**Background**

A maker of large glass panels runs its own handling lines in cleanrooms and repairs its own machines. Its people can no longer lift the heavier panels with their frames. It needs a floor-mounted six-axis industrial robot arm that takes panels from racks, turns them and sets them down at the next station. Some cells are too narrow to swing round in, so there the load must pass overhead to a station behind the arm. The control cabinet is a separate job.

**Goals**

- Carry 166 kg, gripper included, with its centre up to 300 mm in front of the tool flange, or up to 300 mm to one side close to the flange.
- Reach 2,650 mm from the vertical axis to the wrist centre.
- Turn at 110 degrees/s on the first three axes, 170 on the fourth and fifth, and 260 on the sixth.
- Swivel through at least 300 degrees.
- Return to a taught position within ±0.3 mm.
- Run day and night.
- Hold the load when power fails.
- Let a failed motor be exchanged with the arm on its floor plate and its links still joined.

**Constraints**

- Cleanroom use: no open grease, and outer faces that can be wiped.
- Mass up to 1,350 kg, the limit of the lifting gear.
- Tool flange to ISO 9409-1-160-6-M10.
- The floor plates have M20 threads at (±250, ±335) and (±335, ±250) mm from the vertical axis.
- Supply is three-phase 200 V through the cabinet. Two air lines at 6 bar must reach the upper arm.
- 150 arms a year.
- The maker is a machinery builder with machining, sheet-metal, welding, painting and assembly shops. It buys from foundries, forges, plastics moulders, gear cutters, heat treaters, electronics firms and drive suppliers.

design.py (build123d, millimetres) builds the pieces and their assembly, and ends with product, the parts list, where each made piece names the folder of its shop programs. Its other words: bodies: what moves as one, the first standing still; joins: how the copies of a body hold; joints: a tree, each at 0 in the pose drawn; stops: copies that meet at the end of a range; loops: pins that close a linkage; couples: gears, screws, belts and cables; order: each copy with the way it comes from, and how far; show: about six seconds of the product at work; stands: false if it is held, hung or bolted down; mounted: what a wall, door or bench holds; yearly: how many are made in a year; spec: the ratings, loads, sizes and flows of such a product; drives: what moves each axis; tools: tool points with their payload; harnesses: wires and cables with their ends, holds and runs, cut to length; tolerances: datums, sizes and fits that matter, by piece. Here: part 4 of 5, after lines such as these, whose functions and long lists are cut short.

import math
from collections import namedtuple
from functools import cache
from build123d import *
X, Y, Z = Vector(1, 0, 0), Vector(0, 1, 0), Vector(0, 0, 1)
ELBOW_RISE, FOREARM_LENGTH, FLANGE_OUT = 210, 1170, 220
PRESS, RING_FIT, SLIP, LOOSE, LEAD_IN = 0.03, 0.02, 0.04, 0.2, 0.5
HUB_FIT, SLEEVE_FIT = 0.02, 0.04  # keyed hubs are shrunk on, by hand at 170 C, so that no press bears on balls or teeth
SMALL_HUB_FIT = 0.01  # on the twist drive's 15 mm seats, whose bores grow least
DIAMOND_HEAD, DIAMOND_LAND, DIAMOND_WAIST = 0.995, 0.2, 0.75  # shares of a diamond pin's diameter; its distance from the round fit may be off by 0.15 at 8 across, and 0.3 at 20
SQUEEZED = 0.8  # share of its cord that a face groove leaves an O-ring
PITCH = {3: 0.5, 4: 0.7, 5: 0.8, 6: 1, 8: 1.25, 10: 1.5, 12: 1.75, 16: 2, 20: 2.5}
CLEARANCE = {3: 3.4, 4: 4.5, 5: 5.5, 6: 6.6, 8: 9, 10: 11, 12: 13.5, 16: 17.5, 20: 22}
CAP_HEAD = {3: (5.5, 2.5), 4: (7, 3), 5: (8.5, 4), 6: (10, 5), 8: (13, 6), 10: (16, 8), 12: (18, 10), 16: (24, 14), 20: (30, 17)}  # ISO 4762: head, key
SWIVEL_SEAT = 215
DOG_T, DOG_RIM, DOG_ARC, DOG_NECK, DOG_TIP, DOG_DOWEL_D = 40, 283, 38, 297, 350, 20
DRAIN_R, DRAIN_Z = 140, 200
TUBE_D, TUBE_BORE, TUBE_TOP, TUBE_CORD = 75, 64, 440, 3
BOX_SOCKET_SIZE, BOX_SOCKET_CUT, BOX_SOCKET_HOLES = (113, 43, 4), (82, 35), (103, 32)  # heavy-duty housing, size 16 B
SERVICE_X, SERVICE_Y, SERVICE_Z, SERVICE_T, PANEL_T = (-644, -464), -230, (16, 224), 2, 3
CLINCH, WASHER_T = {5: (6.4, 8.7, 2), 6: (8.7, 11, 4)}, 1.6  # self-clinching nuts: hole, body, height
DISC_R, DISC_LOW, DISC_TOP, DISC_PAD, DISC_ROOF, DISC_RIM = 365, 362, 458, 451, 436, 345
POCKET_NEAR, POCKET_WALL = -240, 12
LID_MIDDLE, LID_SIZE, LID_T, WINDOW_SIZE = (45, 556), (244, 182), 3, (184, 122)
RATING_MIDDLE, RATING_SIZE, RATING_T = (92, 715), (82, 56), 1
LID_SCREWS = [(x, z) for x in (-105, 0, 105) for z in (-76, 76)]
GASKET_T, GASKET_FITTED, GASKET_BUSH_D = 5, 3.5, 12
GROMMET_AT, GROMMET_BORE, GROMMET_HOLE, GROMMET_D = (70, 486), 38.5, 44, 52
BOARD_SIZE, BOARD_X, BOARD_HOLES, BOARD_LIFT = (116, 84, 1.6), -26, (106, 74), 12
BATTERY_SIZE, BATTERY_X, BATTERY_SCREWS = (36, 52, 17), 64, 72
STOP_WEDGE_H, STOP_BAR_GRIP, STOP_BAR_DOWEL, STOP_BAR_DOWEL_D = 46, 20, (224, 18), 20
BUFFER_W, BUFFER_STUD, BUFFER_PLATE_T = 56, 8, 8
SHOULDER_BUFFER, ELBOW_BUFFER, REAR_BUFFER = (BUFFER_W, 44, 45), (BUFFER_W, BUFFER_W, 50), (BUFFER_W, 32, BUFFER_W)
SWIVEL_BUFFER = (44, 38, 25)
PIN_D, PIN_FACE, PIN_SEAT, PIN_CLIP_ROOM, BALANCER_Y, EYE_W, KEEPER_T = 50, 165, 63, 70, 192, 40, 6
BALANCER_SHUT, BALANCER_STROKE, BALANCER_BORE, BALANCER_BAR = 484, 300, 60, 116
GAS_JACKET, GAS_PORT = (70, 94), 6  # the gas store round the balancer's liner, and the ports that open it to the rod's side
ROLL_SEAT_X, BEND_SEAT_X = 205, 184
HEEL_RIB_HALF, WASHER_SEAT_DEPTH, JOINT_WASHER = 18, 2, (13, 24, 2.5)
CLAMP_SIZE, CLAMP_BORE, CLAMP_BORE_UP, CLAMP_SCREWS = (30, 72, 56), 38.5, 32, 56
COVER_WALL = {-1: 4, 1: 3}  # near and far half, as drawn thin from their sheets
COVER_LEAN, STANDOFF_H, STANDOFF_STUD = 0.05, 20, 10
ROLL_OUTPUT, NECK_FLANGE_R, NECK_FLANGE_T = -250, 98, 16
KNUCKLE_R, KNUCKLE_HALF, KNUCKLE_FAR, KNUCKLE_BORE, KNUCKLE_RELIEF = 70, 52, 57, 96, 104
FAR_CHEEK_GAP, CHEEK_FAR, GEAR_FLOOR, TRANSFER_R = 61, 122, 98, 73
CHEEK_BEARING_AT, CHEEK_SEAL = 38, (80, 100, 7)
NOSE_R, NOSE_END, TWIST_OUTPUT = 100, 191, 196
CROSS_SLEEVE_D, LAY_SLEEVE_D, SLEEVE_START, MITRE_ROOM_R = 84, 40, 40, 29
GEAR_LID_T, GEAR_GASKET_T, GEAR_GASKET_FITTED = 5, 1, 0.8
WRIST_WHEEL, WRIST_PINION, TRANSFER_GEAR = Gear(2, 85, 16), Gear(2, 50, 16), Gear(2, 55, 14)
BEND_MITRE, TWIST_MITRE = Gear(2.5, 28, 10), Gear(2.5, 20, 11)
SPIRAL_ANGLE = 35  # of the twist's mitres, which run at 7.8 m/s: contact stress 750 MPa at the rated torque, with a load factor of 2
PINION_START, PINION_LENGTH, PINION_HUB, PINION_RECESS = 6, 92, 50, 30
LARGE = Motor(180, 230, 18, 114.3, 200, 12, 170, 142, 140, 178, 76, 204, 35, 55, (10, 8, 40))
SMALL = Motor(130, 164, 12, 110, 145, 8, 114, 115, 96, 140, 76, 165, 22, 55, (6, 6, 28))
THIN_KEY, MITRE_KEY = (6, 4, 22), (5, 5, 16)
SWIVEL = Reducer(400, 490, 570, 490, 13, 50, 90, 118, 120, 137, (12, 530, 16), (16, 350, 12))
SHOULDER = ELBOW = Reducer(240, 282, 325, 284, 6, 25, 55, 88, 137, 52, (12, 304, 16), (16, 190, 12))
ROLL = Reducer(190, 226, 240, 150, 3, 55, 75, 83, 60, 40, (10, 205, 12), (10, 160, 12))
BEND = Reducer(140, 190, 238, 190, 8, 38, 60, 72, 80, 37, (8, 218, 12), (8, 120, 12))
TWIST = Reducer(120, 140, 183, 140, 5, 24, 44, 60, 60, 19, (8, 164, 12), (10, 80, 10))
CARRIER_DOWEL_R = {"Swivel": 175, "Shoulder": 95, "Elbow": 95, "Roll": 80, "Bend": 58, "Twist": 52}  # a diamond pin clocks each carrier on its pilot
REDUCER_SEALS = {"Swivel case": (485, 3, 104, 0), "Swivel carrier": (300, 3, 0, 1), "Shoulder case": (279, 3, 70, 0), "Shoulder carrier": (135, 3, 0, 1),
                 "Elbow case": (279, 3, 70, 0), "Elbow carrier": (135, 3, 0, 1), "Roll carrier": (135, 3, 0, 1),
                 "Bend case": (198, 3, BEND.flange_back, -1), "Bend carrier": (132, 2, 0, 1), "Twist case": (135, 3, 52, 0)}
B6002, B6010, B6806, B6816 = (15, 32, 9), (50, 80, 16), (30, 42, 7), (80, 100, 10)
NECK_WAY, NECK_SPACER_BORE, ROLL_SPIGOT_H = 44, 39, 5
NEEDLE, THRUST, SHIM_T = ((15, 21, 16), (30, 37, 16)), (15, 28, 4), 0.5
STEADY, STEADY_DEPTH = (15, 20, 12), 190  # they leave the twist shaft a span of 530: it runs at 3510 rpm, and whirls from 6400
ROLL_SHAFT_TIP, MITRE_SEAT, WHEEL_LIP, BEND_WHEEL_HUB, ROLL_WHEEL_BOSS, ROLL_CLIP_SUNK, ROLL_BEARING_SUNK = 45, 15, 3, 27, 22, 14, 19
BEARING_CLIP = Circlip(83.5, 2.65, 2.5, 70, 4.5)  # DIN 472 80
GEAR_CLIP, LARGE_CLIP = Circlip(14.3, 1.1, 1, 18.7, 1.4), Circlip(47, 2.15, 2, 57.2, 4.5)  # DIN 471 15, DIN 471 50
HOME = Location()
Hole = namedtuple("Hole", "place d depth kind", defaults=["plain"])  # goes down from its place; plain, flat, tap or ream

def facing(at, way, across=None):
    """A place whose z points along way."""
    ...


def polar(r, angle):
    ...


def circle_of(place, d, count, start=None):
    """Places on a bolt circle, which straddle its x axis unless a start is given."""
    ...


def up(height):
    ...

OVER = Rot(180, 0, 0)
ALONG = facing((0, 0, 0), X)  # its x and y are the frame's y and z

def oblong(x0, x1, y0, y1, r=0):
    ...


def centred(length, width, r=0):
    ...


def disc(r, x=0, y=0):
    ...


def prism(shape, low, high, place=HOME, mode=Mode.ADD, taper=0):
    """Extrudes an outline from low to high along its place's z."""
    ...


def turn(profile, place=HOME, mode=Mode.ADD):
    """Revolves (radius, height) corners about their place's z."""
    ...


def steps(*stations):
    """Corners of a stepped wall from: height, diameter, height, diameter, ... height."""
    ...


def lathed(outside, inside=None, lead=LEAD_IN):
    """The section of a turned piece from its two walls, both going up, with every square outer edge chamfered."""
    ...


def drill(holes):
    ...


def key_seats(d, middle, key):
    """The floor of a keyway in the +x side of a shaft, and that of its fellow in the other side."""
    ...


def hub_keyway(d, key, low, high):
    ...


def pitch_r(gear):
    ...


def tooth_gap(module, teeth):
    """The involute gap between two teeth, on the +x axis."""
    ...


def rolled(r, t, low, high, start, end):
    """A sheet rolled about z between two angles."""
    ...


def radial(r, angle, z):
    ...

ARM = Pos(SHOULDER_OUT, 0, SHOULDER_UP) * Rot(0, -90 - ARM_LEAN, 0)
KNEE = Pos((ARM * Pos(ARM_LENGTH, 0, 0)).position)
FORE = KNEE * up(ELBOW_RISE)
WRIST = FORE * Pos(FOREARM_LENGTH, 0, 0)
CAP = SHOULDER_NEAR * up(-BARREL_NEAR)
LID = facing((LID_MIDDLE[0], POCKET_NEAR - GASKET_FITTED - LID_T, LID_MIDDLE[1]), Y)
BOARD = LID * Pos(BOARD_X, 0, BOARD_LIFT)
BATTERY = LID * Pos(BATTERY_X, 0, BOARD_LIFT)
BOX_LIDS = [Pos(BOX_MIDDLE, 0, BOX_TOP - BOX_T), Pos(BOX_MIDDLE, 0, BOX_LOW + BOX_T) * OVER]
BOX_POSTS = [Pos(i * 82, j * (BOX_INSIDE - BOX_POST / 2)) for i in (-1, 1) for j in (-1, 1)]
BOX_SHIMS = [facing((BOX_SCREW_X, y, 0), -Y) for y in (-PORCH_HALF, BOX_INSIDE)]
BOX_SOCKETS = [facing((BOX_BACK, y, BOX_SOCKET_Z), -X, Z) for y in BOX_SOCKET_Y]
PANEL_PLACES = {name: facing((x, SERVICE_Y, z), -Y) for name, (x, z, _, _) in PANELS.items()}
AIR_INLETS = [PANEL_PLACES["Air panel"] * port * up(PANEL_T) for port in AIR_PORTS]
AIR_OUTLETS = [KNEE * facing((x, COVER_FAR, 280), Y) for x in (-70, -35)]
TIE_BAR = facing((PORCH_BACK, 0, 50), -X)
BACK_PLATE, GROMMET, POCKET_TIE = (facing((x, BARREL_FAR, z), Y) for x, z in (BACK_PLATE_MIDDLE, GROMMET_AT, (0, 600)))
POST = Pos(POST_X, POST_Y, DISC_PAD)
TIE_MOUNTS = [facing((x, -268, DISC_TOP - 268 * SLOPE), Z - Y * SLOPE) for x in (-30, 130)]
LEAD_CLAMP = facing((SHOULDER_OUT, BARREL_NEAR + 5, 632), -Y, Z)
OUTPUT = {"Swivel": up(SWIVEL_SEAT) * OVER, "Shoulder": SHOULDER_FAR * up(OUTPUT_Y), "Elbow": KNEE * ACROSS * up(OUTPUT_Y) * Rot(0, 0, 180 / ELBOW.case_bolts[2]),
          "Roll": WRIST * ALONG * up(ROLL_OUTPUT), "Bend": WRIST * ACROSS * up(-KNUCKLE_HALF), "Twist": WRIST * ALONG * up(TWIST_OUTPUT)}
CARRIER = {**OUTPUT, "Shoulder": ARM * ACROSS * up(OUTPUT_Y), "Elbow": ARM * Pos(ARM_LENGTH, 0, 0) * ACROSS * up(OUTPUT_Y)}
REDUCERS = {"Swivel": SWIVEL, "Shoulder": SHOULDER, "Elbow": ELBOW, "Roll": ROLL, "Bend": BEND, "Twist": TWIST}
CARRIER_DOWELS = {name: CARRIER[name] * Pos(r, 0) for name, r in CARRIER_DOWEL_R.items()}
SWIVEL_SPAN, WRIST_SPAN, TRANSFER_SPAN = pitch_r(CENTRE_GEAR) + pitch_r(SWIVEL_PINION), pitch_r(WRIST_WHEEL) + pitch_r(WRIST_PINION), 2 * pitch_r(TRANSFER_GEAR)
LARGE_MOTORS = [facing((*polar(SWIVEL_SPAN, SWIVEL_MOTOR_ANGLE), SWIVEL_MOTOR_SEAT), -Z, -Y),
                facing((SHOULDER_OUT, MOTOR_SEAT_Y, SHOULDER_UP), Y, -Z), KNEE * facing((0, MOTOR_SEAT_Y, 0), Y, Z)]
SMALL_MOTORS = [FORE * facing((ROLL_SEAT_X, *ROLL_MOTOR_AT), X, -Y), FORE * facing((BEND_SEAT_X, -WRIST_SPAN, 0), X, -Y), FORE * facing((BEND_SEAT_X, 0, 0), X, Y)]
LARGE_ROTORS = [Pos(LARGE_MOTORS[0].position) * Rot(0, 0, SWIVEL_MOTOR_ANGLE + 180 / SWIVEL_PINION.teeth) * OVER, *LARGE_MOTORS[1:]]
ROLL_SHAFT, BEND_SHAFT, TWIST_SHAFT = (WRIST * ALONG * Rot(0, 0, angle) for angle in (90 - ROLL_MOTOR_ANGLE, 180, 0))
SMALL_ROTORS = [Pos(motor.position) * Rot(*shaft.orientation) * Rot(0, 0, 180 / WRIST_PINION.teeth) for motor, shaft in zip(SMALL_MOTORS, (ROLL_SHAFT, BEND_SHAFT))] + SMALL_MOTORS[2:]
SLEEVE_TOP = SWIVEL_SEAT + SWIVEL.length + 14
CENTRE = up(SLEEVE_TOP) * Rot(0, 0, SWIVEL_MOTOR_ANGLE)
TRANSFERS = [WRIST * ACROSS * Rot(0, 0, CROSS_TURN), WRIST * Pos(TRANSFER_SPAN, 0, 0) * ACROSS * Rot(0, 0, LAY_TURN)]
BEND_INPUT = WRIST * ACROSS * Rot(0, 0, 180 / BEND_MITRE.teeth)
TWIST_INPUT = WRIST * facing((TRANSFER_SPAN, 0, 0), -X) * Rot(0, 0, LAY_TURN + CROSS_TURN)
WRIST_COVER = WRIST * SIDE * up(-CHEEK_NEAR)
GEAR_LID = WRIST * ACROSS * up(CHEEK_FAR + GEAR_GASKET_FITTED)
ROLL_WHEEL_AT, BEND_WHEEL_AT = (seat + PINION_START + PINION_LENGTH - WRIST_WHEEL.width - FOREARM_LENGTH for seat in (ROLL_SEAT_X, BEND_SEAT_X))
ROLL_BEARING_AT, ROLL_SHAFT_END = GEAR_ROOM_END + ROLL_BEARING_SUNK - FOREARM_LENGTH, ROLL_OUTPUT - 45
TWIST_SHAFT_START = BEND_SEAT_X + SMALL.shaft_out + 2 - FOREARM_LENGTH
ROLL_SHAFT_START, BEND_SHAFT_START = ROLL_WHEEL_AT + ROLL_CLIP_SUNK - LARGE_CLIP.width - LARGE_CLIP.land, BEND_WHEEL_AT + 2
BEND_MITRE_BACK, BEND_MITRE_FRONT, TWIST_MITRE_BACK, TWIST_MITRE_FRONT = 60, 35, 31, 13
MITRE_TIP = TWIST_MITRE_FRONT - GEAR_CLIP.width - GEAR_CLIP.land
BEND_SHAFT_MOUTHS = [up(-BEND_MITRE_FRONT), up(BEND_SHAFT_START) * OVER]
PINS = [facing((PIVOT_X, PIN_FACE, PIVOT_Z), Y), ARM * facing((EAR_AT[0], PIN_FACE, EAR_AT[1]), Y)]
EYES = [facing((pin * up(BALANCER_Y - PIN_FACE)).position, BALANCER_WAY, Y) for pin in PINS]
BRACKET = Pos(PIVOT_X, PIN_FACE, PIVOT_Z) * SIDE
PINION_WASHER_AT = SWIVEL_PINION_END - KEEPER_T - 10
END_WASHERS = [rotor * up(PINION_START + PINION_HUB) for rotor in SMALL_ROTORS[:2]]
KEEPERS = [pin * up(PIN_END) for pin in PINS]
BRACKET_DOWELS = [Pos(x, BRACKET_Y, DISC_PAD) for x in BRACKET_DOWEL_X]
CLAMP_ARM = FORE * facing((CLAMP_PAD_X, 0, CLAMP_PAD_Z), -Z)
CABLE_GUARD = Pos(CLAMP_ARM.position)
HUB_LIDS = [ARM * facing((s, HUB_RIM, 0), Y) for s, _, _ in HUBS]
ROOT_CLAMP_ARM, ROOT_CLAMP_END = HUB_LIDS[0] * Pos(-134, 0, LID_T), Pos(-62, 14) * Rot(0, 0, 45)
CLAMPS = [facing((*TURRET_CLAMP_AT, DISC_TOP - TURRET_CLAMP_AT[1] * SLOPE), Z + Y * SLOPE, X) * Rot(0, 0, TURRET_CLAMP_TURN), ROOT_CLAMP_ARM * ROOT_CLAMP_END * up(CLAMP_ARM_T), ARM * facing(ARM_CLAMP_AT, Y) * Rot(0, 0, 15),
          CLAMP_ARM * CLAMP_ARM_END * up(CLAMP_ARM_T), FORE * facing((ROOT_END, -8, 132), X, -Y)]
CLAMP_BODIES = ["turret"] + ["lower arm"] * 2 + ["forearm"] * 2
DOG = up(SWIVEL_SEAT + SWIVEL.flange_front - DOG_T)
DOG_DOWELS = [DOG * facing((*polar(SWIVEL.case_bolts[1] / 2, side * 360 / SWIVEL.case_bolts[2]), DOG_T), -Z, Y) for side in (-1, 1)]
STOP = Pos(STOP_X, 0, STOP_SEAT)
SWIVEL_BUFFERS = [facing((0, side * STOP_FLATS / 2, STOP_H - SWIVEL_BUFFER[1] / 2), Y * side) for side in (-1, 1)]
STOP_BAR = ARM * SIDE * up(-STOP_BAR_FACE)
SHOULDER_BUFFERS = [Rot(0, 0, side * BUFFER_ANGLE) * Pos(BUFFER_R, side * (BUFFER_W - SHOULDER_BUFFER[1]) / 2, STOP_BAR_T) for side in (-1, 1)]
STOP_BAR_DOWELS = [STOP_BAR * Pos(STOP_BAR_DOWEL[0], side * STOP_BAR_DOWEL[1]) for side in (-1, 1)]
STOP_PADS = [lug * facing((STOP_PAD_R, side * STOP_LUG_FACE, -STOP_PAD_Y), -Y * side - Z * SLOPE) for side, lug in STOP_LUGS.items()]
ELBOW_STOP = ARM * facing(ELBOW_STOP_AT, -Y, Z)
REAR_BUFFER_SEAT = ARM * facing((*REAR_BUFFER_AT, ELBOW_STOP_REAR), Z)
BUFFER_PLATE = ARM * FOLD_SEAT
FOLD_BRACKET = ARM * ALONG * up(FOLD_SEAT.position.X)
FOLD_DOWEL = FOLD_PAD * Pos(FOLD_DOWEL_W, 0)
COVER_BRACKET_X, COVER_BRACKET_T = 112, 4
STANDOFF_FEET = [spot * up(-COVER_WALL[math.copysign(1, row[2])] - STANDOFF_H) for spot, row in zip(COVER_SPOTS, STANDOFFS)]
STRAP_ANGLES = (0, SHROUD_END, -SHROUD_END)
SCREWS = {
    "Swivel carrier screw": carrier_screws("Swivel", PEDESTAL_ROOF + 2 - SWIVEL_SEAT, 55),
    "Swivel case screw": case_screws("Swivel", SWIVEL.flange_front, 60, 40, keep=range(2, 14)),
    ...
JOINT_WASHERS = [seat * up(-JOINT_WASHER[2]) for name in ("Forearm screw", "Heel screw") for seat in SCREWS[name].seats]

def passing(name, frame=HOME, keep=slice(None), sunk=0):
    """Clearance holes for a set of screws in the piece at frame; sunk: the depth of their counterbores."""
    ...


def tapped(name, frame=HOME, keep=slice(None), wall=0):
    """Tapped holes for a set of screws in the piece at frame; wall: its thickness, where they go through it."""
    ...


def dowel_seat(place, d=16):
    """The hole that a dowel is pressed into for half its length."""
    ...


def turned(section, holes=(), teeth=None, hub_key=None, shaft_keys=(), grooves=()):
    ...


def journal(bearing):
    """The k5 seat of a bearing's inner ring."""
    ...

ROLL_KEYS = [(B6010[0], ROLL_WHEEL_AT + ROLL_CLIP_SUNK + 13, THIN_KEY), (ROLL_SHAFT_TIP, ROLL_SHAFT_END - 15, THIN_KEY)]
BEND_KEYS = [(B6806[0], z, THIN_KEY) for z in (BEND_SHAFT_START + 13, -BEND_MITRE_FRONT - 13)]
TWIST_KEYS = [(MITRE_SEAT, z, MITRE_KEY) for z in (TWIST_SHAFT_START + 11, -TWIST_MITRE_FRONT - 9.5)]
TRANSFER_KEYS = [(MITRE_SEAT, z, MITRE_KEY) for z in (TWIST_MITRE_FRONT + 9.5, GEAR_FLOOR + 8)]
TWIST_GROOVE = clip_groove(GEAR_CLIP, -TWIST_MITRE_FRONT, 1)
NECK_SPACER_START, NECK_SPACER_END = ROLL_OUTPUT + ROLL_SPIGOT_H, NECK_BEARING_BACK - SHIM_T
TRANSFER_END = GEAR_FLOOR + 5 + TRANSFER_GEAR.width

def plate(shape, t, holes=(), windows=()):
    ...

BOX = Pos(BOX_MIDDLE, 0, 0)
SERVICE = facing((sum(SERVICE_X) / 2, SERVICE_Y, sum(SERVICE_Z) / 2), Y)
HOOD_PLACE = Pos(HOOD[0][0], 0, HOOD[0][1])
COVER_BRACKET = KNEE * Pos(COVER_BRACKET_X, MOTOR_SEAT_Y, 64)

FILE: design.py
# ---------------------------------------------------------------- bought parts


@cache
def cap_screw(d, length):
    head, key = CAP_HEAD[d]
    with BuildPart() as screw:
        turn([(0, -length), (d / 2 - 0.5, -length), (d / 2, 0.5 - length), (d / 2, 0), (head / 2, 0), (head / 2, 0.9 * d), (head / 2 - 0.1 * d, d), (0, d)])
        prism([polar(key / math.sqrt(3), 60 * k) for k in range(6)], 0.45 * d, d, mode=Mode.SUBTRACT)
    return screw.part


def screws(name):
    return [seat * cap_screw(*SCREWS[name][:2]) for seat in SCREWS[name].seats]


@cache
def set_screw(d, key, length=10):
    with BuildPart() as screw:
        turn(lathed(steps(-length, d, 0)))
        prism([polar(key / math.sqrt(3), 60 * k) for k in range(6)], -3.9, 0, mode=Mode.SUBTRACT)
    return screw.part


@cache
def air_fitting():
    with BuildPart() as fitting:
        turn(lathed(steps(-12, 12, 0, 15, 16), steps(-12, 6, 16)))
        prism([polar(11, 60 * k) for k in range(6)], 0, 6)
    return fitting.part


@cache
def port_plug():
    with BuildPart() as plug:
        turn(lathed(steps(-12, 12, 1)))
        prism([polar(11, 60 * k) for k in range(6)], 0, 6)
    return plug.part


@cache
def fitting_nut():
    return plate([polar(18 / math.sqrt(3), 30 + 60 * k) for k in range(6)], 6, windows=[disc(6)])


@cache
def lock_nut():
    with BuildPart() as nut:
        prism([polar(7 / math.sqrt(3), 60 * k) for k in range(6)], 0, 3.2)
        turn([(0, 3.2), (3.3, 3.2), (2.8, 5), (0, 5)])
        prism(disc(2), 0, 5, mode=Mode.SUBTRACT)
    return nut.part


@cache
def clinch_nut(d):
    shank, body, height = CLINCH[d]
    return turned(steps(-0.9, shank, 0, body, height) + steps(height, d, -0.9))


STANDOFF_THREAD = Hole(up(STANDOFF_H), 6, 13, "tap")


@cache
def standoff():
    with BuildPart() as post:
        prism([polar(13 / math.sqrt(3), 60 * k) for k in range(6)], 0, STANDOFF_H)
        prism(disc(3), -STANDOFF_STUD, 0)
        drill([STANDOFF_THREAD])
    return post.part


@cache
def circlip(clip):
    inside, outside = sorted((clip.groove, clip.edge))
    with BuildPart() as ring:
        rolled(inside / 2, (outside - inside) / 2, 0, clip.t, 15, 345)
    return ring.part


@cache
def grommet():
    return turned(lathed(steps(-3, GROMMET_D, 0, GROMMET_HOLE, LID_T, GROMMET_D, LID_T + 3), steps(-3, GROMMET_BORE, LID_T + 3), 1))


@cache
def sleeve(inside, outside, length):
    return turned(lathed(steps(0, outside, length), steps(0, inside, length) if inside else None, 0.2))


@cache
def bearing_ring(size, inner):
    """The balls are drawn as one band on the inner ring, which runs in the outer ring's groove"""
    bore_d, outside, width = size
    race, balls, play = bore_d + 0.32 * (outside - bore_d), bore_d + 0.7 * (outside - bore_d), 0 if inner else 0.1
    track = steps(0, race + play, width / 3 - play / 2, balls + 3 * play, 2 * width / 3 + play / 2, race + play, width)
    return turned(lathed(track, steps(0, bore_d, width), 0.2) if inner else lathed(steps(0, outside, width), track, 0.2))


@cache
def o_ring(bore_d, cord):
    with BuildPart() as ring:
        Torus((bore_d + cord) / 2, cord / 2)
    return ring.part


def seal_groove(bore_d, cord, depth=0, way=1):
    if way:
        turn(oblong(bore_d / 2 - 0.5, bore_d / 2 + cord + 0.5, -depth - way * SQUEEZED * cord, -depth), mode=Mode.SUBTRACT)
    else:
        turn(oblong(bore_d / 2, bore_d / 2 + cord, -depth - cord / 2 - 0.5, -depth + cord / 2 + 0.5), mode=Mode.SUBTRACT)


def grooved(shape, name):
    with BuildPart() as piece:
        add(shape)
        if name in REDUCER_SEALS:
            seal_groove(*REDUCER_SEALS[name])
    return piece.part


@cache
def parallel_key(key):
    return plate(centred(key[2] - SLIP, key[0] - SLIP / 2, (key[0] - SLIP / 2) / 2), key[1])


@cache
def mitre_gear(gear, bore_d, hub_d, front, back, key, spiral=0):
    """A bevel gear at 45 degrees, with its apex at the origin; spiral: the angle of its teeth, negative for a left hand."""
    m, cone = gear.module, pitch_r(gear) * math.sqrt(2)
    small = 1 - gear.width / cone

    def corner(height, size=1):
        return size * (cone + height) / math.sqrt(2), size * (height - cone) / math.sqrt(2)

    heel, toe = corner(-1.8 * m), corner(-1.8 * m, small)
    back_cone = Plane(origin=(0, 0, -2 * pitch_r(gear)), x_dir=(1, 0, 1), z_dir=(-1, 0, 1))
    gap = back_cone * tooth_gap(m, gear.teeth * math.sqrt(2))
    winding = math.degrees(math.sqrt(2) * math.tan(math.radians(spiral)))
    gap = Solid.make_loft([Rot(0, 0, -winding * math.log(size)) * gap.scale(size, about=(0, 0, 0)) for size in (small - 0.03, (small + 1) / 2, 1.03)])
    with BuildPart() as bevel:
        turn([(bore_d / 2, -back), (hub_d / 2, -back), (hub_d / 2, heel[1] - 2), heel, corner(m), corner(m, small), toe, (min(toe[0] - 2, front - 1), -front), (bore_d / 2, -front)])
        prism(disc(pitch_r(gear) + 1), -back, 0, mode=Mode.INTERSECT)
        add([place * gap for place in circle_of(HOME, 0, gear.teeth)], mode=Mode.SUBTRACT)
        hub_keyway(bore_d, key, -back, 0)
    return bevel.part


def motor_seal(motor):
    return round(motor.pilot) + 4, 2.5


def motor_sockets(motor):
    """The mouths of the power socket and the encoder socket: at the side of a large motor, at the back of a small one."""
    if motor is LARGE:
        return facing((motor.body / 2 + 10, 0, 45 - motor.body_end), X), facing((motor.encoder / 2 + 14, 0, 15 - motor.length), X)
    return facing((motor.body / 2 + 13, 0, -motor.body_end), -Z), facing((0, 0, -motor.length - 12), -Z)


@cache
def motor_stator(motor):
    with BuildPart() as stator:
        prism(centred(motor.square, motor.square), -motor.flange_t, 0)
        prism(disc(motor.corner / 2), -motor.flange_t, 0, mode=Mode.INTERSECT)
        flat, cut = motor.body / 2, (motor.pcd / 2 - motor.screw) * math.sqrt(2) - motor.body / 2
        prism([(flat, -cut), (flat, cut), (cut, flat), (-cut, flat), (-flat, cut), (-flat, -cut), (-cut, -flat), (cut, -flat)], -motor.body_end, -motor.flange_t)
        turn(lathed(steps(-1, motor.pilot - SLIP, 4)))
        turn([(0, -motor.body_end), *steps(-motor.body_end, motor.shaft + 0.06, 12 - motor.body_end, 0.6 * motor.body, -14, motor.shaft + 8.06, 4), (0, 4)], mode=Mode.SUBTRACT)
        seal_groove(*motor_seal(motor))
        prism(centred(28, 28, 5), 0, -24, motor_sockets(motor)[0])
        drill([Hole(p, CLEARANCE[motor.screw], motor.flange_t, "flat") for p in circle_of(HOME, motor.pcd, 4)])
    return stator.part


def motor_keyway(motor):
    return motor.shaft, motor.shaft_out - motor.key[2] / 2 - 3, motor.key


def rotor_holes(motor):
    return [Hole(up(motor.shaft_out), *((10, 22) if motor is LARGE else (8, 19)), "tap")]  # DIN 332 D


@cache
def motor_rotor(motor):
    wall = steps(-motor.brake_end - 12, motor.shaft, 12.1 - motor.body_end, 0.6 * motor.body - 1.5, -14.1, motor.shaft + 8, PINION_START, motor.shaft, motor.shaft_out)
    return turned(lathed(wall), rotor_holes(motor), shaft_keys=[motor_keyway(motor)])


@cache
def motor_brake(motor):
    return turned(lathed(steps(-motor.brake_end, motor.brake, -motor.body_end), steps(-motor.brake_end, motor.shaft + 0.5, -motor.body_end), 1))


@cache
def motor_encoder(motor):
    with BuildPart() as encoder:
        turn(lathed(steps(-motor.length, motor.encoder, -motor.brake_end), lead=2))
        prism(disc(motor.shaft / 2 + 0.25), -motor.brake_end - 14, -motor.brake_end, mode=Mode.SUBTRACT)
        prism(disc(8), 0, -18, motor_sockets(motor)[1])
    return encoder.part


def case_holes(name):
    reducer, (d, pcd, count) = REDUCERS[name], REDUCERS[name].case_bolts
    if name == "Roll":
        return tapped("Roll case screw", OUTPUT[name])
    pins = [dowel_seat(OUTPUT[name].inverse() * place, DOG_DOWEL_D) for place in DOG_DOWELS if name == "Swivel"]
    return pins + [Hole(p, CLEARANCE[d], reducer.flange_back - reducer.flange_front, "flat") for p in circle_of(up(-reducer.flange_front), pcd, count)]


def carrier_holes(name):
    holes = [dowel_seat(Pos(CARRIER_DOWEL_R[name], 0), 8)]
    if name == "Swivel":  # the way that grease takes past a crankshaft
        holes.append(Hole(Pos(0, DRAIN_R), 10, SWIVEL.length, "flat"))
    if name == "Bend":
        return holes + passing("Bend carrier screw", CARRIER[name], sunk=BEND.length - SCREWS["Bend carrier screw"].grip)
    return holes + tapped("Flange screw" if name == "Twist" else f"{name} carrier screw", CARRIER[name])


def main_bearing(reducer, play):
    """The wall between case and carrier, with the shoulders of the two main bearings."""
    return reducer.carrier - SLIP + play, -reducer.flange_front - 4 - play / 2, reducer.carrier + 10 + play, -reducer.front - 8 + play / 2, reducer.carrier - SLIP + play


@cache
def reducer_case(name):
    r = REDUCERS[name]
    outside = steps(-r.back, r.pilot - SLIP, -r.flange_back, r.flange, -r.flange_front, r.body - SLIP, -r.front)
    floor, access = {"Roll": (-r.back, 64.1, -r.flange_back + 10), "Bend": (-r.length - 7, 19.1, -r.length - 1)}.get(name, (-r.back,)), []
    if name == "Bend":  # its end wall carries the input's tail, and has holes for the carrier's screws
        outside = steps(floor[0], r.carrier + 24, -r.back) + outside
        access = [Hole(p, 15, 7, "flat") for p in circle_of(up(floor[2]), *r.carrier_bolts[1:])]
    return grooved(turned(lathed(outside, steps(*floor, *main_bearing(r, 0.1), -r.front), 1), case_holes(name) + access), f"{name} case")


@cache
def reducer_carrier(name):
    r = REDUCERS[name]
    spigot = {"Roll": (80 - SLIP, ROLL_SPIGOT_H), "Bend": (KNUCKLE_BORE - SLIP, 4)}.get(name, ())
    inside = {"Swivel": steps(-r.length, r.bore - 0.9, -90.1, r.bore + 9, -74.9, r.bore - 20, 0), "Bend": steps(-r.length, 20, -70.1, 44, -59.9, r.bore - 0.9, KNUCKLE_HALF - BEND_MITRE_BACK - 3, 42, 4),
              "Twist": steps(-r.length, 68, 6 - r.length, r.bore - 0.9, -30.1, 26, -19.9) + [(0, -19.9), (0, 0)], "Roll": steps(-r.length, 64.1, -40, r.bore, ROLL_SPIGOT_H)}
    return grooved(turned(lathed(steps(-r.length, *main_bearing(r, 0), 0, *spigot), inside.get(name, steps(-r.length, r.bore, -98, 36, 0))), carrier_holes(name)), f"{name} carrier")


def swivel_sleeve_holes():
    return tapped("Centre gear screw", CENTRE)


@cache
def reducer_input(name):
    """The input gear that is sold with each reducer; its teeth are left out"""
    if name == "Swivel":
        low = SWIVEL_SEAT + 75 - SLEEVE_TOP
        return turned(lathed(steps(low, SWIVEL.bore + 8, low + 15, SWIVEL.bore - 1 - SLIP, 0), steps(low, 84, 0)), swivel_sleeve_holes())
    if name == "Roll":
        low, high = ROLL_OUTPUT - ROLL.back, ROLL_OUTPUT - 40.1
        return turned(lathed(steps(low, 64, low + 18.1, 70, low + 22.9, 64, high), steps(low, ROLL_SHAFT_TIP, high)), hub_key=(ROLL_SHAFT_TIP, THIN_KEY))
    if name == "Bend":
        return turned(lathed(steps(-KNUCKLE_HALF - BEND.length - 6, 19, -KNUCKLE_HALF - 70, 43, -KNUCKLE_HALF - 60, BEND.bore - 1, -BEND_MITRE_BACK, journal(B6806), -BEND_MITRE_FRONT)), shaft_keys=BEND_KEYS[1:])
    if name == "Twist":
        end = TRANSFER_SPAN - TWIST_OUTPUT + 20
        return turned(lathed(steps(end, 25, end + 10, TWIST.bore - 1, -TWIST_MITRE_BACK, MITRE_SEAT, -MITRE_TIP)), shaft_keys=TWIST_KEYS[1:], grooves=[TWIST_GROOVE])
    with BuildPart() as gear:
        end = LARGE.shaft_out
        turn(lathed(steps(PINION_START, SHOULDER.bore - 2, end + 7, 34, end + 19), steps(PINION_START, LARGE.shaft + SLIP, end, CLEARANCE[10], end + 19)))
        hub_keyway(LARGE.shaft, LARGE.key, 0, end)
    return gear.part


COUPLING_AT = (BEND_SEAT_X + 22 - FOREARM_LENGTH, TWIST_SHAFT_START - 1, BEND_SHAFT_START - WHEEL_LIP - THRUST[2])
COUPLING_D = 40
COUPLING_THREAD = Hole(radial(COUPLING_D / 2, 90, TWIST_KEYS[0][1] - COUPLING_AT[0]), 6, 14, "tap")


@cache
def coupling():
    start, step, end = (z - COUPLING_AT[0] for z in COUPLING_AT)
    with BuildPart() as hub:
        turn(lathed(steps(0, COUPLING_D, end), steps(0, SMALL.shaft + SLIP, step, MITRE_SEAT - SMALL_HUB_FIT, end)))
        hub_keyway(SMALL.shaft, SMALL.key, 0, step)
        hub_keyway(MITRE_SEAT, MITRE_KEY, step, end)
        drill([COUPLING_THREAD])
    return hub.part


@cache
def balancer_half(rod):
    floor, piston = 68, 30
    gland = floor + piston + BALANCER_STROKE
    with BuildPart() as half:
        if rod:
            turn(lathed(steps(floor - BALANCER_SHUT, BALANCER_BORE - 0.1, floor + piston - BALANCER_SHUT, 39.9, -30)))
        else:
            turn(lathed(steps(30, 38, 52, 110, gland + 26), [(0, 30), (0, floor), *steps(floor, BALANCER_BORE, gland, 40, gland + 26)], 2))
            turn(steps(floor, GAS_JACKET[1], gland, GAS_JACKET[0], floor), mode=Mode.SUBTRACT)
            drill([Hole(radial(sum(GAS_JACKET) / 4, 90 * k, gland - GAS_PORT), GAS_PORT, 15, "flat") for k in range(4)])
            prism([polar(9, 60 * k) for k in range(6)], -2, 14, radial(55, 0, gland + 12))  # the charging valve, under its cap
        prism(disc(42), -EYE_W / 2, EYE_W / 2, ALONG)
        prism(disc(PIN_D / 2), -EYE_W, EYE_W, ALONG, Mode.SUBTRACT)
    return half.part


BUFFER_THREAD = Hole(OVER, 8, 12, "tap")


@cache
def buffer(size, studded):
    length, width, height = size
    with BuildPart() as block:
        prism(centred(length, width, width // 8 + 1), 0, height)
        fillet(block.faces().sort_by(Axis.Z)[-1].edges(), 3)
        if studded:
            prism(disc(4), -BUFFER_STUD, 0)
        else:
            drill([BUFFER_THREAD])
    return block.part


@cache
def dowel(d, length):
    return turned(lathed(steps(0, d, length), lead=d / 10))


@cache
def diamond_dowel(d, length):
    """Its lower half is round; its head bears on two lands, toward +y and -y."""
    half = [(DIAMOND_LAND * d / 2, -d / 2), (DIAMOND_WAIST * d / 2, 0), (DIAMOND_LAND * d / 2, d / 2)]
    with BuildPart() as pin:
        turn(lathed(steps(-length / 2, d, 0, DIAMOND_HEAD * d, length / 2), lead=d / 10))
        for side in circle_of(HOME, 0, 2, 0):
            prism([*half, (d, d / 2), (d, -d / 2)], 0, length, side, Mode.SUBTRACT)
    return pin.part


@cache
def clamp(size, bore_d, bore_up, screw_name, place):
    with BuildPart() as block:
        prism(centred(*size[:2], 6), 0, size[2])
        prism(disc(bore_d / 2, 0, bore_up), -size[0], size[0], ALONG, Mode.SUBTRACT)
        drill(passing(screw_name, place, slice(2)))
    return block.part


@cache
def tie_mount():
    with BuildPart() as mount:
        prism(oblong(-7, 7, -6, 18, 3), 0, 2)
        prism(centred(12, 8), 2, 5)
        prism(centred(6, 10), 2, 3.5, mode=Mode.SUBTRACT)
        drill(passing("Tie mount screw", TIE_MOUNTS[0], slice(1)))
    return mount.part


@cache
def box_socket():
    length, width = BOX_SOCKET_CUT
    with BuildPart() as socket:
        prism(centred(*BOX_SOCKET_SIZE[:2], 4), 0, BOX_SOCKET_SIZE[2])
        prism(centred(length - 1, width - 1, 4), -14, 28)
        prism(centred(length - 8, width - 8, 2), 10, 28, mode=Mode.SUBTRACT)
        drill(passing("Socket screw", BOX_SOCKETS[0], slice(4)))
    return socket.part


@cache
def battery():
    with BuildPart() as pack:
        prism(centred(*BATTERY_SIZE[:2], 5), 0, BATTERY_SIZE[2])
        prism(centred(20, BATTERY_SCREWS + 12, 4), 0, BOARD_SIZE[2])
        drill(passing("Board screw", BATTERY, slice(4, 6)))
    return pack.part


# ---------------------------------------------------------------- parts list

Made = namedtuple("Made", "material finish copies")  # a copy is its body and its place
Bought = namedtuple("Bought", "name shape copies facts", defaults=[{}])
IRON, CAST_ALU = "ductile iron", "aluminium A356"  # the foundry delivers EN-GJS-500-7, and A356 in temper T6
SHEET, PLATE, STRONG_PLATE, GEAR_STEEL, SHAFT_STEEL = "steel DC01", "mild steel S235", "structural steel S355", "case-hardening steel 16MnCr5", "alloy steel 42CrMo4"
WHITE, DARK, BLACK, ZINC = "#eeeeec paint", "#6c6e70 paint", "black paint", "zinc steel"
LARGE_BODIES, LARGE_ROTOR_BODIES = ("turret", "turret", "forearm"), ("swivel rotor", "shoulder rotor", "elbow rotor")
SMALL_ROTOR_BODIES, TRANSFER_BODIES = ("roll rotor", "bend rotor", "twist shaft"), ("cross shaft", "lay shaft")
PORT_BODIES = {"Lower arm": "lower arm", "Elbow housing": "forearm", "Forearm": "forearm", "Tilting body": "hand", "Wrist housing": "wrist", "Turret": "turret", "Base": "base"}


def on(body, *places):
    return [(body, place) for place in places]


def each(bodies, places, shift=HOME):
    return [(body, place * shift) for body, place in zip(bodies, places)]


MADE = {
    "Base": Made(IRON, WHITE, on("base", HOME)),
    "Cable tube": Made("steel C45", "steel", on("base", up(SWIVEL_SEAT))),
    "Swivel stop": Made(SHAFT_STEEL, "blackened steel", on("base", STOP)),
    "Near shroud": Made(SHEET, WHITE, on("base", HOME)),
    "Far shroud": Made(SHEET, WHITE, on("base", HOME)),
    "Rear shroud": Made(SHEET, WHITE, on("base", HOME)),
    "Shroud strap": Made(PLATE, WHITE, on("base", *(Rot(0, 0, angle) for angle in STRAP_ANGLES))),
    "Connector box": Made(SHEET, WHITE, on("base", BOX)),
    "Box far side": Made(SHEET, WHITE, on("base", BOX)),
    "Box lid": Made(SHEET, DARK, on("base", *BOX_LIDS)),
    "Box shim": Made(SHEET, ZINC, on("base", *BOX_SHIMS)),
    "Box post": Made(PLATE, WHITE, on("base", *(BOX_LIDS[0] * post for post in BOX_POSTS))),
    "Service box": Made(SHEET, WHITE, on("base", SERVICE)),
    "Air panel": Made(SHEET, DARK, on("base", PANEL_PLACES["Air panel"])),
    "Signal panel": Made(SHEET, DARK, on("base", PANEL_PLACES["Signal panel"])),
    "Tie bar": Made(SHEET, ZINC, on("base", TIE_BAR)),
    "Centre gear": Made(GEAR_STEEL, "steel", on("centre gear", CENTRE)),
    "Swivel pinion": Made(GEAR_STEEL, "steel", on("swivel rotor", LARGE_ROTORS[0])),
    "Turret": Made(IRON, WHITE, on("turret", HOME)),
    "Top ring": Made("cast iron", WHITE, on("turret", up(DISC_LOW))),
    "Swivel dog": Made(PLATE, ZINC, on("turret", DOG)),
    "Pocket lid": Made(SHEET, WHITE, on("turret", LID)),
    "Lid gasket": Made("foam", "black rubber", on("turret", LID * up(LID_T))),
    "Pocket back plate": Made(SHEET, WHITE, on("turret", BACK_PLATE)),
    "Rating plate": Made("aluminium 5052-H32", DARK, on("turret", facing((RATING_MIDDLE[0], POCKET_NEAR, RATING_MIDDLE[1]), -Y))),
    "Encoder board": Made("FR4", "green plastic", on("turret", BOARD)),
    "Rear cover": Made(SHEET, WHITE, on("turret", HOOD_PLACE)),
    "Rear cover side": Made(SHEET, WHITE, on("turret", HOOD_PLACE)),
    "Rear cover far side": Made(SHEET, WHITE, on("turret", HOOD_PLACE)),
    "Cover post": Made("aluminium 6061-T6", WHITE, on("turret", POST)),
    "Shoulder cap": Made(CAST_ALU, WHITE, on("turret", CAP)),
    "Balancer bracket": Made(STRONG_PLATE, WHITE, on("turret", BRACKET)),
    "Balancer pin": Made(SHAFT_STEEL, "steel", each(("turret", "lower arm"), PINS)),
    "Keeper": Made("steel C45", "blackened steel", each(("turret", "lower arm"), KEEPERS)),
    "Pinion washer": Made("steel C45", "blackened steel", on("swivel rotor", LARGE_ROTORS[0] * up(PINION_WASHER_AT))),
    "Lower arm": Made(IRON, WHITE, on("lower arm", ARM)),
    "Stop bar": Made(STRONG_PLATE, WHITE, on("lower arm", STOP_BAR)),
    "Fold bracket": Made(STRONG_PLATE, WHITE, on("lower arm", FOLD_BRACKET)),
    "Stop pad": Made(PLATE, "blackened steel", on("turret", *STOP_PADS)),
    "Buffer plate": Made(PLATE, WHITE, on("lower arm", BUFFER_PLATE)),
    "Elbow stop": Made(PLATE, WHITE, on("lower arm", ELBOW_STOP)),
    "Root lid": Made(SHEET, WHITE, on("lower arm", HUB_LIDS[0])),
    "Root clamp arm": Made(PLATE, BLACK, on("lower arm", ROOT_CLAMP_ARM)),
    "Top lid": Made(SHEET, WHITE, on("lower arm", HUB_LIDS[1])),
    "Elbow housing": Made(CAST_ALU, WHITE, on("forearm", KNEE)),
    "Forearm": Made(CAST_ALU, WHITE, on("forearm", FORE)),
    "Name plate": Made("aluminium 5052-H32", WHITE, on("forearm", FORE * ALONG)),
    "Clamp arm": Made(PLATE, WHITE, on("forearm", CLAMP_ARM)),
    "Cable guard": Made(SHEET, BLACK, on("forearm", CABLE_GUARD)),
    "Cover bracket": Made(PLATE, ZINC, on("forearm", COVER_BRACKET)),
    "Elbow cover": Made("ABS", WHITE, on("forearm", KNEE)),
    "Elbow back cover": Made("ABS", WHITE, on("forearm", KNEE)),
    "Wrist pinion": Made(GEAR_STEEL, "steel", each(SMALL_ROTOR_BODIES[:2], SMALL_ROTORS, up(PINION_START))),
    "End washer": Made("steel C45", "blackened steel", each(SMALL_ROTOR_BODIES, END_WASHERS)),
    "Roll wheel": Made(GEAR_STEEL, "steel", on("roll shaft", ROLL_SHAFT * up(ROLL_WHEEL_AT))),
    "Bend wheel": Made(GEAR_STEEL, "steel", on("bend shaft", BEND_SHAFT * up(BEND_WHEEL_AT))),
    "Roll shaft": Made(SHAFT_STEEL, "steel", on("roll shaft", ROLL_SHAFT)),
    "Bend shaft": Made(SHAFT_STEEL, "steel", on("bend shaft", BEND_SHAFT)),
    "Twist shaft": Made("hardened shaft steel", "steel", on("twist shaft", TWIST_SHAFT)),
    "Wrist housing": Made(IRON, WHITE, on("wrist", WRIST)),
    "Neck spacer": Made(PLATE, "steel", on("wrist", BEND_SHAFT)),
    "Tilting body": Made(IRON, WHITE, on("hand", WRIST)),
    "Cross sleeve": Made("steel C45", "steel", on("hand", TRANSFERS[0])),
    "Lay sleeve": Made("steel C45", "steel", on("hand", TRANSFERS[1])),
    "Transfer shaft": Made(SHAFT_STEEL, "steel", each(TRANSFER_BODIES, TRANSFERS)),
    "Transfer gear": Made(GEAR_STEEL, "steel", each(TRANSFER_BODIES, TRANSFERS, up(TRANSFER_END - TRANSFER_GEAR.width))),
    "Gear lid": Made("aluminium 5052-H32", WHITE, on("hand", GEAR_LID)),
    "Gear lid gasket": Made("rubber NBR", "black rubber", on("hand", GEAR_LID * up(-GEAR_GASKET_T))),

    "Wrist cover": Made("aluminium 6061-T6", WHITE, on("hand", WRIST_COVER)),
    "Tool flange": Made(SHAFT_STEEL, "blackened steel", on("flange", OUTPUT["Twist"])),
}


def threads(holes):
    return [{"male": False, "d": h.d, "pitch": PITCH[h.d], "from": h.place.position, "to": (h.place * up(-h.depth)).position} for h in holes if h.kind == "tap"]


# Reducer: rated N m, turns of its input for one of the joint, grams of case, carrier and input, and their bodies
RATINGS = {"Swivel": (4900, 37, (62000, 86000, 5000), ("turret", "base", "centre gear")), "Shoulder": (4900, 219, (17000, 39500, 600), ("turret", "lower arm", "shoulder rotor")),
           "Elbow": (4900, 219, (17000, 39500, 600), ("forearm", "lower arm", "elbow rotor")), "Roll": (1000, 71, (8500, 9000, 500), ("forearm", "wrist", "roll shaft")),
           "Bend": (1000, 71, (6500, 6800, 700), ("hand", "wrist", "bend input")), "Twist": (600, 81, (3200, 4800, 150), ("hand", "flange", "twist input"))}
MOTOR_TORQUE = {"Large": (26.3, 53.8, 55), "Small": (9.5, 23.7, 14)}  # N m: rated, at the drive's peak current, and of the brake
INPUTS = {"Swivel": CENTRE, "Shoulder": LARGE_ROTORS[1], "Elbow": LARGE_ROTORS[2], "Roll": ROLL_SHAFT, "Bend": BEND_INPUT, "Twist": TWIST_INPUT}


def reducer_part(name, part):
    torque, ratio, grams, bodies = RATINGS[name]
    k = ("case", "carrier", "input").index(part)
    holes = (case_holes(name), carrier_holes(name), swivel_sleeve_holes() if name == "Swivel" else [])[k]
    title = f"{'hollow ' if name in ('Swivel', 'Roll') else ''}cycloidal reducer {torque} N m {ratio}:1, {'sealed at both ends' if name == 'Roll' else 'with output seal'}"
    facts = {"material": "steel", "finish": "steel" if k == 2 else WHITE if name in ("Roll", "Shoulder") else "blackened steel", "grams": grams[k], "threads": threads(holes)}
    return Bought(title, lambda: (reducer_case, reducer_carrier, reducer_input)[k](name), on(bodies[k], (OUTPUT, CARRIER, INPUTS)[k][name]), facts)


def seal_part(*parts):
    """The like O-rings of some reducer parts."""
    copies = []
    for part in parts:
        (name, kind), (bore_d, cord, depth, way) = part.split(), REDUCER_SEALS[part]
        copies += on(RATINGS[name][3][kind == "carrier"], OUTPUT[name] * up(-depth - way * SQUEEZED * cord / 2))
    return Bought(f"ORING {bore_d}x{cord}", lambda: o_ring(bore_d, cord), copies)


def motor_part(motor, shape, grams):
    large, turns = motor is LARGE, shape is motor_rotor
    rated, _, brake = MOTOR_TORQUE["Large" if large else "Small"]
    title = f"sealed AC servo motor 200 V {'5.5 kW' if large else '2 kW'} {rated} N m, to 4500 rpm, with 24 V {brake} N m brake and absolute encoder"
    fixed = each(LARGE_BODIES, LARGE_MOTORS) if large else on("forearm", *SMALL_MOTORS)
    turning = each(LARGE_ROTOR_BODIES, LARGE_ROTORS) if large else each(SMALL_ROTOR_BODIES, SMALL_ROTORS)
    facts = {"material": "steel", "finish": "steel" if turns else BLACK, "grams": grams, "threads": threads(rotor_holes(motor)) if turns else []}
    return Bought(title, lambda: shape(motor), turning if turns else fixed, facts)


def bearing_part(number, size, inner, copies):
    return Bought(f"sealed ball bearing {number}-2RS C3, {' x '.join(map(str, size))}", lambda: bearing_ring(size, inner), copies, {"material": "steel", "finish": "steel"})


def key_part(key, *uses):
    return Bought(f"parallel key DIN 6885 {' x '.join(map(str, key))}", lambda: parallel_key(key),
                  [(body, shaft * seat) for copies, ways in uses for body, shaft in copies for way in ways for seat in key_seats(*way)], STEEL)


def spiral_mitre_part(hand, copies):
    title = f"spiral mitre gear, module {TWIST_MITRE.module}, {TWIST_MITRE.teeth} carburised teeth at {SPIRAL_ANGLE} degrees, {hand} hand, soft hub finished to order"
    spiral = SPIRAL_ANGLE if hand == "right" else -SPIRAL_ANGLE
    return Bought(title, lambda: mitre_gear(TWIST_MITRE, MITRE_SEAT - SMALL_HUB_FIT, THRUST[1], TWIST_MITRE_FRONT, TWIST_MITRE_BACK, MITRE_KEY, spiral), copies, STEEL)


def dowel_part(d, length, copies, hardened=False):
    title, facts = (f"hardened dowel pin ISO 8734, {d} x {length}", STEEL) if hardened else (f"ISO2338 {d}x{length}", {})
    return Bought(title, lambda: dowel(d, length), [(body, place * up(-length / 2)) for body, place in copies], facts)


def diamond_part(d, length, copies):
    """The x of each place points to the round fit that the pin goes with, or away from it."""
    return Bought(f"diamond locating pin {d} x {length}, hardened", lambda: diamond_dowel(d, length), copies, STEEL)


def stud(d, length):
    return [{"male": True, "d": d, "pitch": PITCH[d], "from": [0, 0, 0], "to": [0, 0, -length]}]


def buffer_part(size, copies, studded=True, colour="#e6d25a"):
    facts = {"material": "polyurethane", "finish": f"{colour} plastic", "threads": stud(8, BUFFER_STUD) if studded else threads([BUFFER_THREAD])}
    return Bought(f"urethane stop buffer {' x '.join(map(str, size))} with M8 {'stud' if studded else 'steel insert'}", lambda: buffer(size, studded), copies, facts)


STEEL, PLASTIC = {"material": "steel", "finish": "steel"}, {"material": "PP", "finish": "black plastic"}
CLIP = {"material": "spring steel", "finish": "blackened steel", "flexible": True}
FITTING = {"material": "brass", "finish": "nickel", "threads": stud(12, 12)}
ROLL_BEARING, CHEEK_BEARING = ROLL_SHAFT * up(ROLL_BEARING_AT), TRANSFERS[0] * up(CHEEK_BEARING_AT)
NECK_BEARINGS = [BEND_SHAFT * up(-BEND_MITRE_BACK - k * B6806[2]) for k in (2, 1)]
TRANSFER_BEARINGS = [copy for z in (SLEEVE_START, GEAR_FLOOR - 4 - B6002[2]) for copy in each(TRANSFER_BODIES, TRANSFERS, up(z))]
TWIST_MITRES = [("twist shaft", TWIST_SHAFT), *each(TRANSFER_BODIES, TRANSFERS, OVER), ("twist input", TWIST_INPUT)]
BALANCER = f"nitrogen gas spring balancer, twin tube, pulling 18 kN at {BALANCER_BAR} bar rising to 26 kN, {BALANCER_STROKE} stroke, with bearing eyes and charging valve, delivered vented"
LIP_SEAL = {"material": "rubber FKM", "finish": "black rubber"}
BOUGHT = {
    "Swivel case": reducer_part("Swivel", "case"),
    "Swivel carrier": reducer_part("Swivel", "carrier"),
    "Swivel input": reducer_part("Swivel", "input"),
    "Shoulder case": reducer_part("Shoulder", "case"),
    "Shoulder carrier": reducer_part("Shoulder", "carrier"),
    "Shoulder input": reducer_part("Shoulder", "input"),
    "Elbow case": reducer_part("Elbow", "case"),
    "Elbow carrier": reducer_part("Elbow", "carrier"),
    "Elbow input": reducer_part("Elbow", "input"),
    "Roll case": reducer_part("Roll", "case"),
    "Roll carrier": reducer_part("Roll", "carrier"),
    "Roll input": reducer_part("Roll", "input"),
    "Bend case": reducer_part("Bend", "case"),
    "Bend carrier": reducer_part("Bend", "carrier"),
    "Bend input": reducer_part("Bend", "input"),
    "Twist case": reducer_part("Twist", "case"),
    "Twist carrier": reducer_part("Twist", "carrier"),
    "Twist input": reducer_part("Twist", "input"),
    "Large stator": motor_part(LARGE, motor_stator, 15800),
    "Large rotor": motor_part(LARGE, motor_rotor, 7300),
    "Large brake": motor_part(LARGE, motor_brake, 3600),
    "Large encoder": motor_part(LARGE, motor_encoder, 400),
    "Small stator": motor_part(SMALL, motor_stator, 5600),
    "Small rotor": motor_part(SMALL, motor_rotor, 2400),
    "Small brake": motor_part(SMALL, motor_brake, 1100),
    "Small encoder": motor_part(SMALL, motor_encoder, 300),
    "Large O-ring": Bought("ORING {}x{}".format(*motor_seal(LARGE)), lambda: o_ring(*motor_seal(LARGE)), each(LARGE_BODIES, LARGE_MOTORS, up(-1))),
    "Small O-ring": Bought("ORING {}x{}".format(*motor_seal(SMALL)), lambda: o_ring(*motor_seal(SMALL)), each(["forearm"] * 3, SMALL_MOTORS, up(-1))),
    "Swivel case O-ring": seal_part("Swivel case"),
    "Swivel carrier O-ring": seal_part("Swivel carrier"),
    "Shoulder case O-ring": seal_part("Shoulder case"),
    "Elbow case O-ring": seal_part("Elbow case"),
    "Hub O-ring": seal_part("Shoulder carrier", "Elbow carrier", "Twist case", "Roll carrier"),
    "Wrist cover O-ring": seal_part("Bend case"),
    "Knuckle O-ring": seal_part("Bend carrier"),
    "Tube O-ring": Bought(f"ORING {TUBE_D}x{TUBE_CORD}", lambda: o_ring(TUBE_D, TUBE_CORD), on("base", up(SWIVEL_SEAT - SQUEEZED * TUBE_CORD / 2))),
    "Tube seal": Bought("radial lip seal 75 x 95 x 10 FKM", lambda: sleeve(TUBE_D, 95, 10), on("turret", up(405)), LIP_SEAL),
    "Cheek seal": Bought("radial lip seal {} x {} x {} FKM".format(*CHEEK_SEAL), lambda: sleeve(*CHEEK_SEAL), on("wrist", TRANSFERS[0] * up(KNUCKLE_FAR - CHEEK_SEAL[2])), LIP_SEAL),
    "Roll bearing outer": bearing_part(6010, B6010, False, on("forearm", ROLL_BEARING)),
    "Roll bearing inner": bearing_part(6010, B6010, True, on("roll shaft", ROLL_BEARING)),
    "Neck bearing outer": bearing_part(6806, B6806, False, on("wrist", *NECK_BEARINGS)),
    "Neck bearing inner": bearing_part(6806, B6806, True, on("bend shaft", *NECK_BEARINGS)),
    "Cheek bearing outer": bearing_part(6816, B6816, False, on("wrist", CHEEK_BEARING)),
    "Cheek bearing inner": bearing_part(6816, B6816, True, on("hand", CHEEK_BEARING)),
    "Transfer bearing outer": bearing_part(6002, B6002, False, [("hand", place) for _, place in TRANSFER_BEARINGS]),
    "Transfer bearing inner": bearing_part(6002, B6002, True, TRANSFER_BEARINGS),
    "Small needle bearing": Bought("needle bearing HK1516-2RS, with two lip seals", lambda: sleeve(NEEDLE[0][0] + SLIP, *NEEDLE[0][1:]),
                                   on("bend shaft", *(BEND_SHAFT * mouth * up(-NEEDLE[0][2]) for mouth in BEND_SHAFT_MOUTHS)), STEEL),
    "Steady needle bearing": Bought("needle bearing HK152012, greased for life", lambda: sleeve(STEADY[0] + SLIP, *STEADY[1:]),
                                    on("bend shaft", *(BEND_SHAFT * mouth * up(-STEADY_DEPTH) for mouth in BEND_SHAFT_MOUTHS)), STEEL),
    "Large needle bearing": Bought("needle bearing HK3016-2RS, with two lip seals", lambda: sleeve(NEEDLE[1][0] + SLIP, *NEEDLE[1][1:]), on("roll shaft", ROLL_SHAFT * up(ROLL_SHAFT_START)), STEEL),
    "Thrust bearing": Bought("needle thrust bearing AXK1528 with two AS1528 washers", lambda: sleeve(THRUST[0] + SLIP, THRUST[1], THRUST[2] - SLIP),
                             on("twist shaft", *(TWIST_SHAFT * up(z) for z in (SLIP - BEND_MITRE_FRONT, COUPLING_AT[2]))), STEEL),
    "Mitre shim": Bought("shim washer 30 x 33.5 x 0.5, picked for the backlash", lambda: plate(disc(16.75), SHIM_T, windows=[disc(15.05)]),
                         each(("bend shaft", "bend input"), (BEND_SHAFT, BEND_INPUT), up(-BEND_MITRE_BACK)), STEEL),
    "Neck shim": Bought(f"shim washer {NECK_SPACER_BORE} x {B6806[1] - LOOSE} x {SHIM_T}, picked for the end play",
                        lambda: plate(disc((B6806[1] - LOOSE) / 2), SHIM_T, windows=[disc(NECK_SPACER_BORE / 2)]), on("wrist", BEND_SHAFT * up(NECK_SPACER_END)), STEEL),
    "Transfer shim": Bought("shim washer DIN 988 15 x 21 x 0.5, picked for backlash and end play", lambda: plate(disc(10.5), SHIM_T, windows=[disc(7.55)]),
                            [copy for z in (SLEEVE_START - SHIM_T, GEAR_FLOOR - 4) for copy in each(TRANSFER_BODIES, TRANSFERS, up(z))], STEEL),
    "Gear circlip": Bought("circlip DIN 471 15 x 1", lambda: circlip(GEAR_CLIP), each(TRANSFER_BODIES, TRANSFERS, up(TRANSFER_END)), CLIP),
    "Large circlip": Bought("circlip DIN 471 50 x 2", lambda: circlip(LARGE_CLIP),
                            each(("turret", "lower arm"), PINS, up(-PIN_SEAT) * OVER) + on("roll shaft", ROLL_SHAFT * up(ROLL_WHEEL_AT + ROLL_CLIP_SUNK) * OVER), CLIP),
    "Mitre circlip": Bought("circlip DIN 471 15 x 1", lambda: circlip(GEAR_CLIP), [(body, place * up(-TWIST_MITRE_FRONT)) for body, place in TWIST_MITRES], CLIP),
    "Bearing circlip": Bought("circlip DIN 472 80 x 2.5", lambda: circlip(BEARING_CLIP), on("forearm", ROLL_BEARING * up(-BEARING_CLIP.t)), CLIP),
    "Bend mitre": Bought("mitre gear, module 2.5, 28 hardened teeth, soft hub finished to order", lambda: mitre_gear(BEND_MITRE, B6806[0] - HUB_FIT, 39, BEND_MITRE_FRONT, BEND_MITRE_BACK - SHIM_T, THIN_KEY),
                         each(("bend shaft", "bend input"), (BEND_SHAFT, BEND_INPUT)), STEEL),
    "Twist mitre": spiral_mitre_part("right", TWIST_MITRES[::3]),
    "Transfer mitre": spiral_mitre_part("left", TWIST_MITRES[1:3]),
    "Coupling": Bought("keyed sleeve coupling 22 x 15, bores finished to order", coupling, on("twist shaft", TWIST_SHAFT * up(COUPLING_AT[0])), {**STEEL, "threads": threads([COUPLING_THREAD])}),
    "Coupling set screw": Bought("ISO4026 M6x10", lambda: set_screw(6, 3), on("twist shaft", TWIST_SHAFT * radial(B6002[0] / 2 + 10, 90, TWIST_KEYS[0][1]))),
    "Large key": key_part(LARGE.key, (each(LARGE_ROTOR_BODIES, LARGE_ROTORS), [motor_keyway(LARGE)])),
    "Small key": key_part(SMALL.key, (each(SMALL_ROTOR_BODIES, SMALL_ROTORS), [motor_keyway(SMALL)])),
    "Thin key": key_part(THIN_KEY, (on("roll shaft", ROLL_SHAFT), ROLL_KEYS), (on("bend shaft", BEND_SHAFT), BEND_KEYS), (on("bend input", BEND_INPUT), BEND_KEYS[1:])),
    "Mitre key": key_part(MITRE_KEY, (on("twist shaft", TWIST_SHAFT), TWIST_KEYS), (each(TRANSFER_BODIES, TRANSFERS), TRANSFER_KEYS), (on("twist input", TWIST_INPUT), TWIST_KEYS[1:])),
    "Balancer cylinder": Bought(BALANCER, lambda: balancer_half(False), on("balancer", EYES[0]), {"material": "steel", "finish": WHITE, "grams": 14000}),
    "Balancer rod": Bought(BALANCER, lambda: balancer_half(True), on("balancer rod", EYES[1]), {"material": "steel", "finish": "chrome", "grams": 6000}),
    "Swivel buffer": buffer_part(SWIVEL_BUFFER, on("base", *(STOP * seat for seat in SWIVEL_BUFFERS))),
    "Shoulder buffer": buffer_part(SHOULDER_BUFFER, on("lower arm", *(STOP_BAR * place for place in SHOULDER_BUFFERS)), studded=False),
    "Rear buffer": buffer_part(REAR_BUFFER, on("lower arm", REAR_BUFFER_SEAT)),
    "Elbow buffer": buffer_part(ELBOW_BUFFER, on("lower arm", BUFFER_PLATE * up(BUFFER_PLATE_T))),
    "Grommet": Bought(f"slit rubber grommet {GROMMET_BORE} x {GROMMET_HOLE} x {LID_T}", grommet, on("turret", GROMMET), {"material": "rubber NBR", "finish": "black rubber"}),
    "Gasket bush": Bought("spacer bush 8.4 x 12 x 3.5", lambda: sleeve(8.4, GASKET_BUSH_D, GASKET_FITTED), on("turret", *(LID * Pos(x, y, LID_T) for x, y in LID_SCREWS)), STEEL),
    "Harness clamp": Bought(f"two-part conduit clamp {CLAMP_BORE}", lambda: clamp(CLAMP_SIZE, CLAMP_BORE, CLAMP_BORE_UP, "Clamp screw", CLAMPS[0]), each(CLAMP_BODIES, CLAMPS), PLASTIC),
    "Lead clamp": Bought("two-part conduit clamp 14", lambda: clamp((30, 48, 52), 14, 34, "Lead clamp screw", LEAD_CLAMP), on("turret", LEAD_CLAMP), PLASTIC),
    "Tie mount": Bought("screw-on cable tie mount", tie_mount, on("turret", *TIE_MOUNTS), {"material": "PA6", "finish": "white plastic"}),
    "Base socket": Bought("heavy-duty modular bulkhead connector, size 16 B, 500 V, 40 A power contacts", box_socket, on("base", *BOX_SOCKETS), {"material": "aluminium", "finish": "grey paint", "grams": 220}),
    "Air fitting": Bought("bulkhead push-in air fitting M12", air_fitting, on("base", *AIR_INLETS[:2]) + on("forearm", *AIR_OUTLETS), FITTING),
    "Port plug": Bought("blanking plug M12", port_plug, on("base", *AIR_INLETS[2:]), FITTING),
    "Fitting nut": Bought("ISO4035 M12", fitting_nut, each(["base"] * 4, AIR_INLETS, up(-PANEL_T) * OVER) + each(["forearm"] * 2, AIR_OUTLETS, up(-COVER_WALL[1]) * OVER)),
    "Panel nut": Bought("CLINCH M5", lambda: clinch_nut(5), each(["base"] * 8, SCREWS["Panel screw"].seats, up(-PANEL_T - SERVICE_T) * OVER)),
    "Socket nut": Bought("ISO10511 M4", lock_nut, each(["base"] * 12, SCREWS["Socket screw"].seats, up(-SCREWS["Socket screw"].grip) * OVER)),
    "Cover nut": Bought("CLINCH M6", lambda: clinch_nut(6), each(["forearm"] * 2, SCREWS["Cover screw"].seats, up(-SCREWS["Cover screw"].grip - COVER_BRACKET_T) * OVER)),
    "Cover stand-off": Bought("hexagon spacer bolt M6 x 20, male and female", standoff, on("forearm", *STANDOFF_FEET), {**STEEL, "threads": stud(6, STANDOFF_STUD) + threads([STANDOFF_THREAD])}),
    "Cover washer": Bought("large washer ISO 7093, 6.4 x 18 x 1.6", lambda: plate(disc(9), WASHER_T, windows=[disc(3.2)]),
                           each(["forearm"] * 9, SCREWS["Cover screw"].seats + SCREWS["Back cover screw"].seats, up(-WASHER_T)), {**STEEL, "finish": "blackened steel"}),
    "Joint washer": Bought("hardened washer ISO 7089, 300 HV, {} x {} x {}".format(*JOINT_WASHER), lambda: sleeve(*JOINT_WASHER), on("forearm", *JOINT_WASHERS), {**STEEL, "finish": ZINC}),
    "Bracket dowel": dowel_part(16, 32, on("turret", *BRACKET_DOWELS)),
    "Dog dowel": dowel_part(DOG_DOWEL_D, 2 * DOG_DOWEL_D, on("turret", DOG_DOWELS[0]), hardened=True),
    "Dog diamond pin": diamond_part(DOG_DOWEL_D, 2 * DOG_DOWEL_D, on("turret", DOG_DOWELS[1])),
    "Stop dowel": dowel_part(16, 32, on("lower arm", ELBOW_STOP, FOLD_DOWEL)),
    "Stop bar dowel": dowel_part(STOP_BAR_DOWEL_D, 2 * STOP_BAR_DOWEL_D, on("lower arm", *STOP_BAR_DOWELS)),
    "Carrier dowel": diamond_part(8, 16, [(RATINGS[name][3][1], place) for name, place in CARRIER_DOWELS.items()]),
    "Battery": Bought("lithium primary battery pack 3.6 V, 2 x ER17500, fused, with ears and lead", battery, on("turret", BATTERY), {"material": "plastic", "finish": "#2aa58a plastic", "grams": 45}),
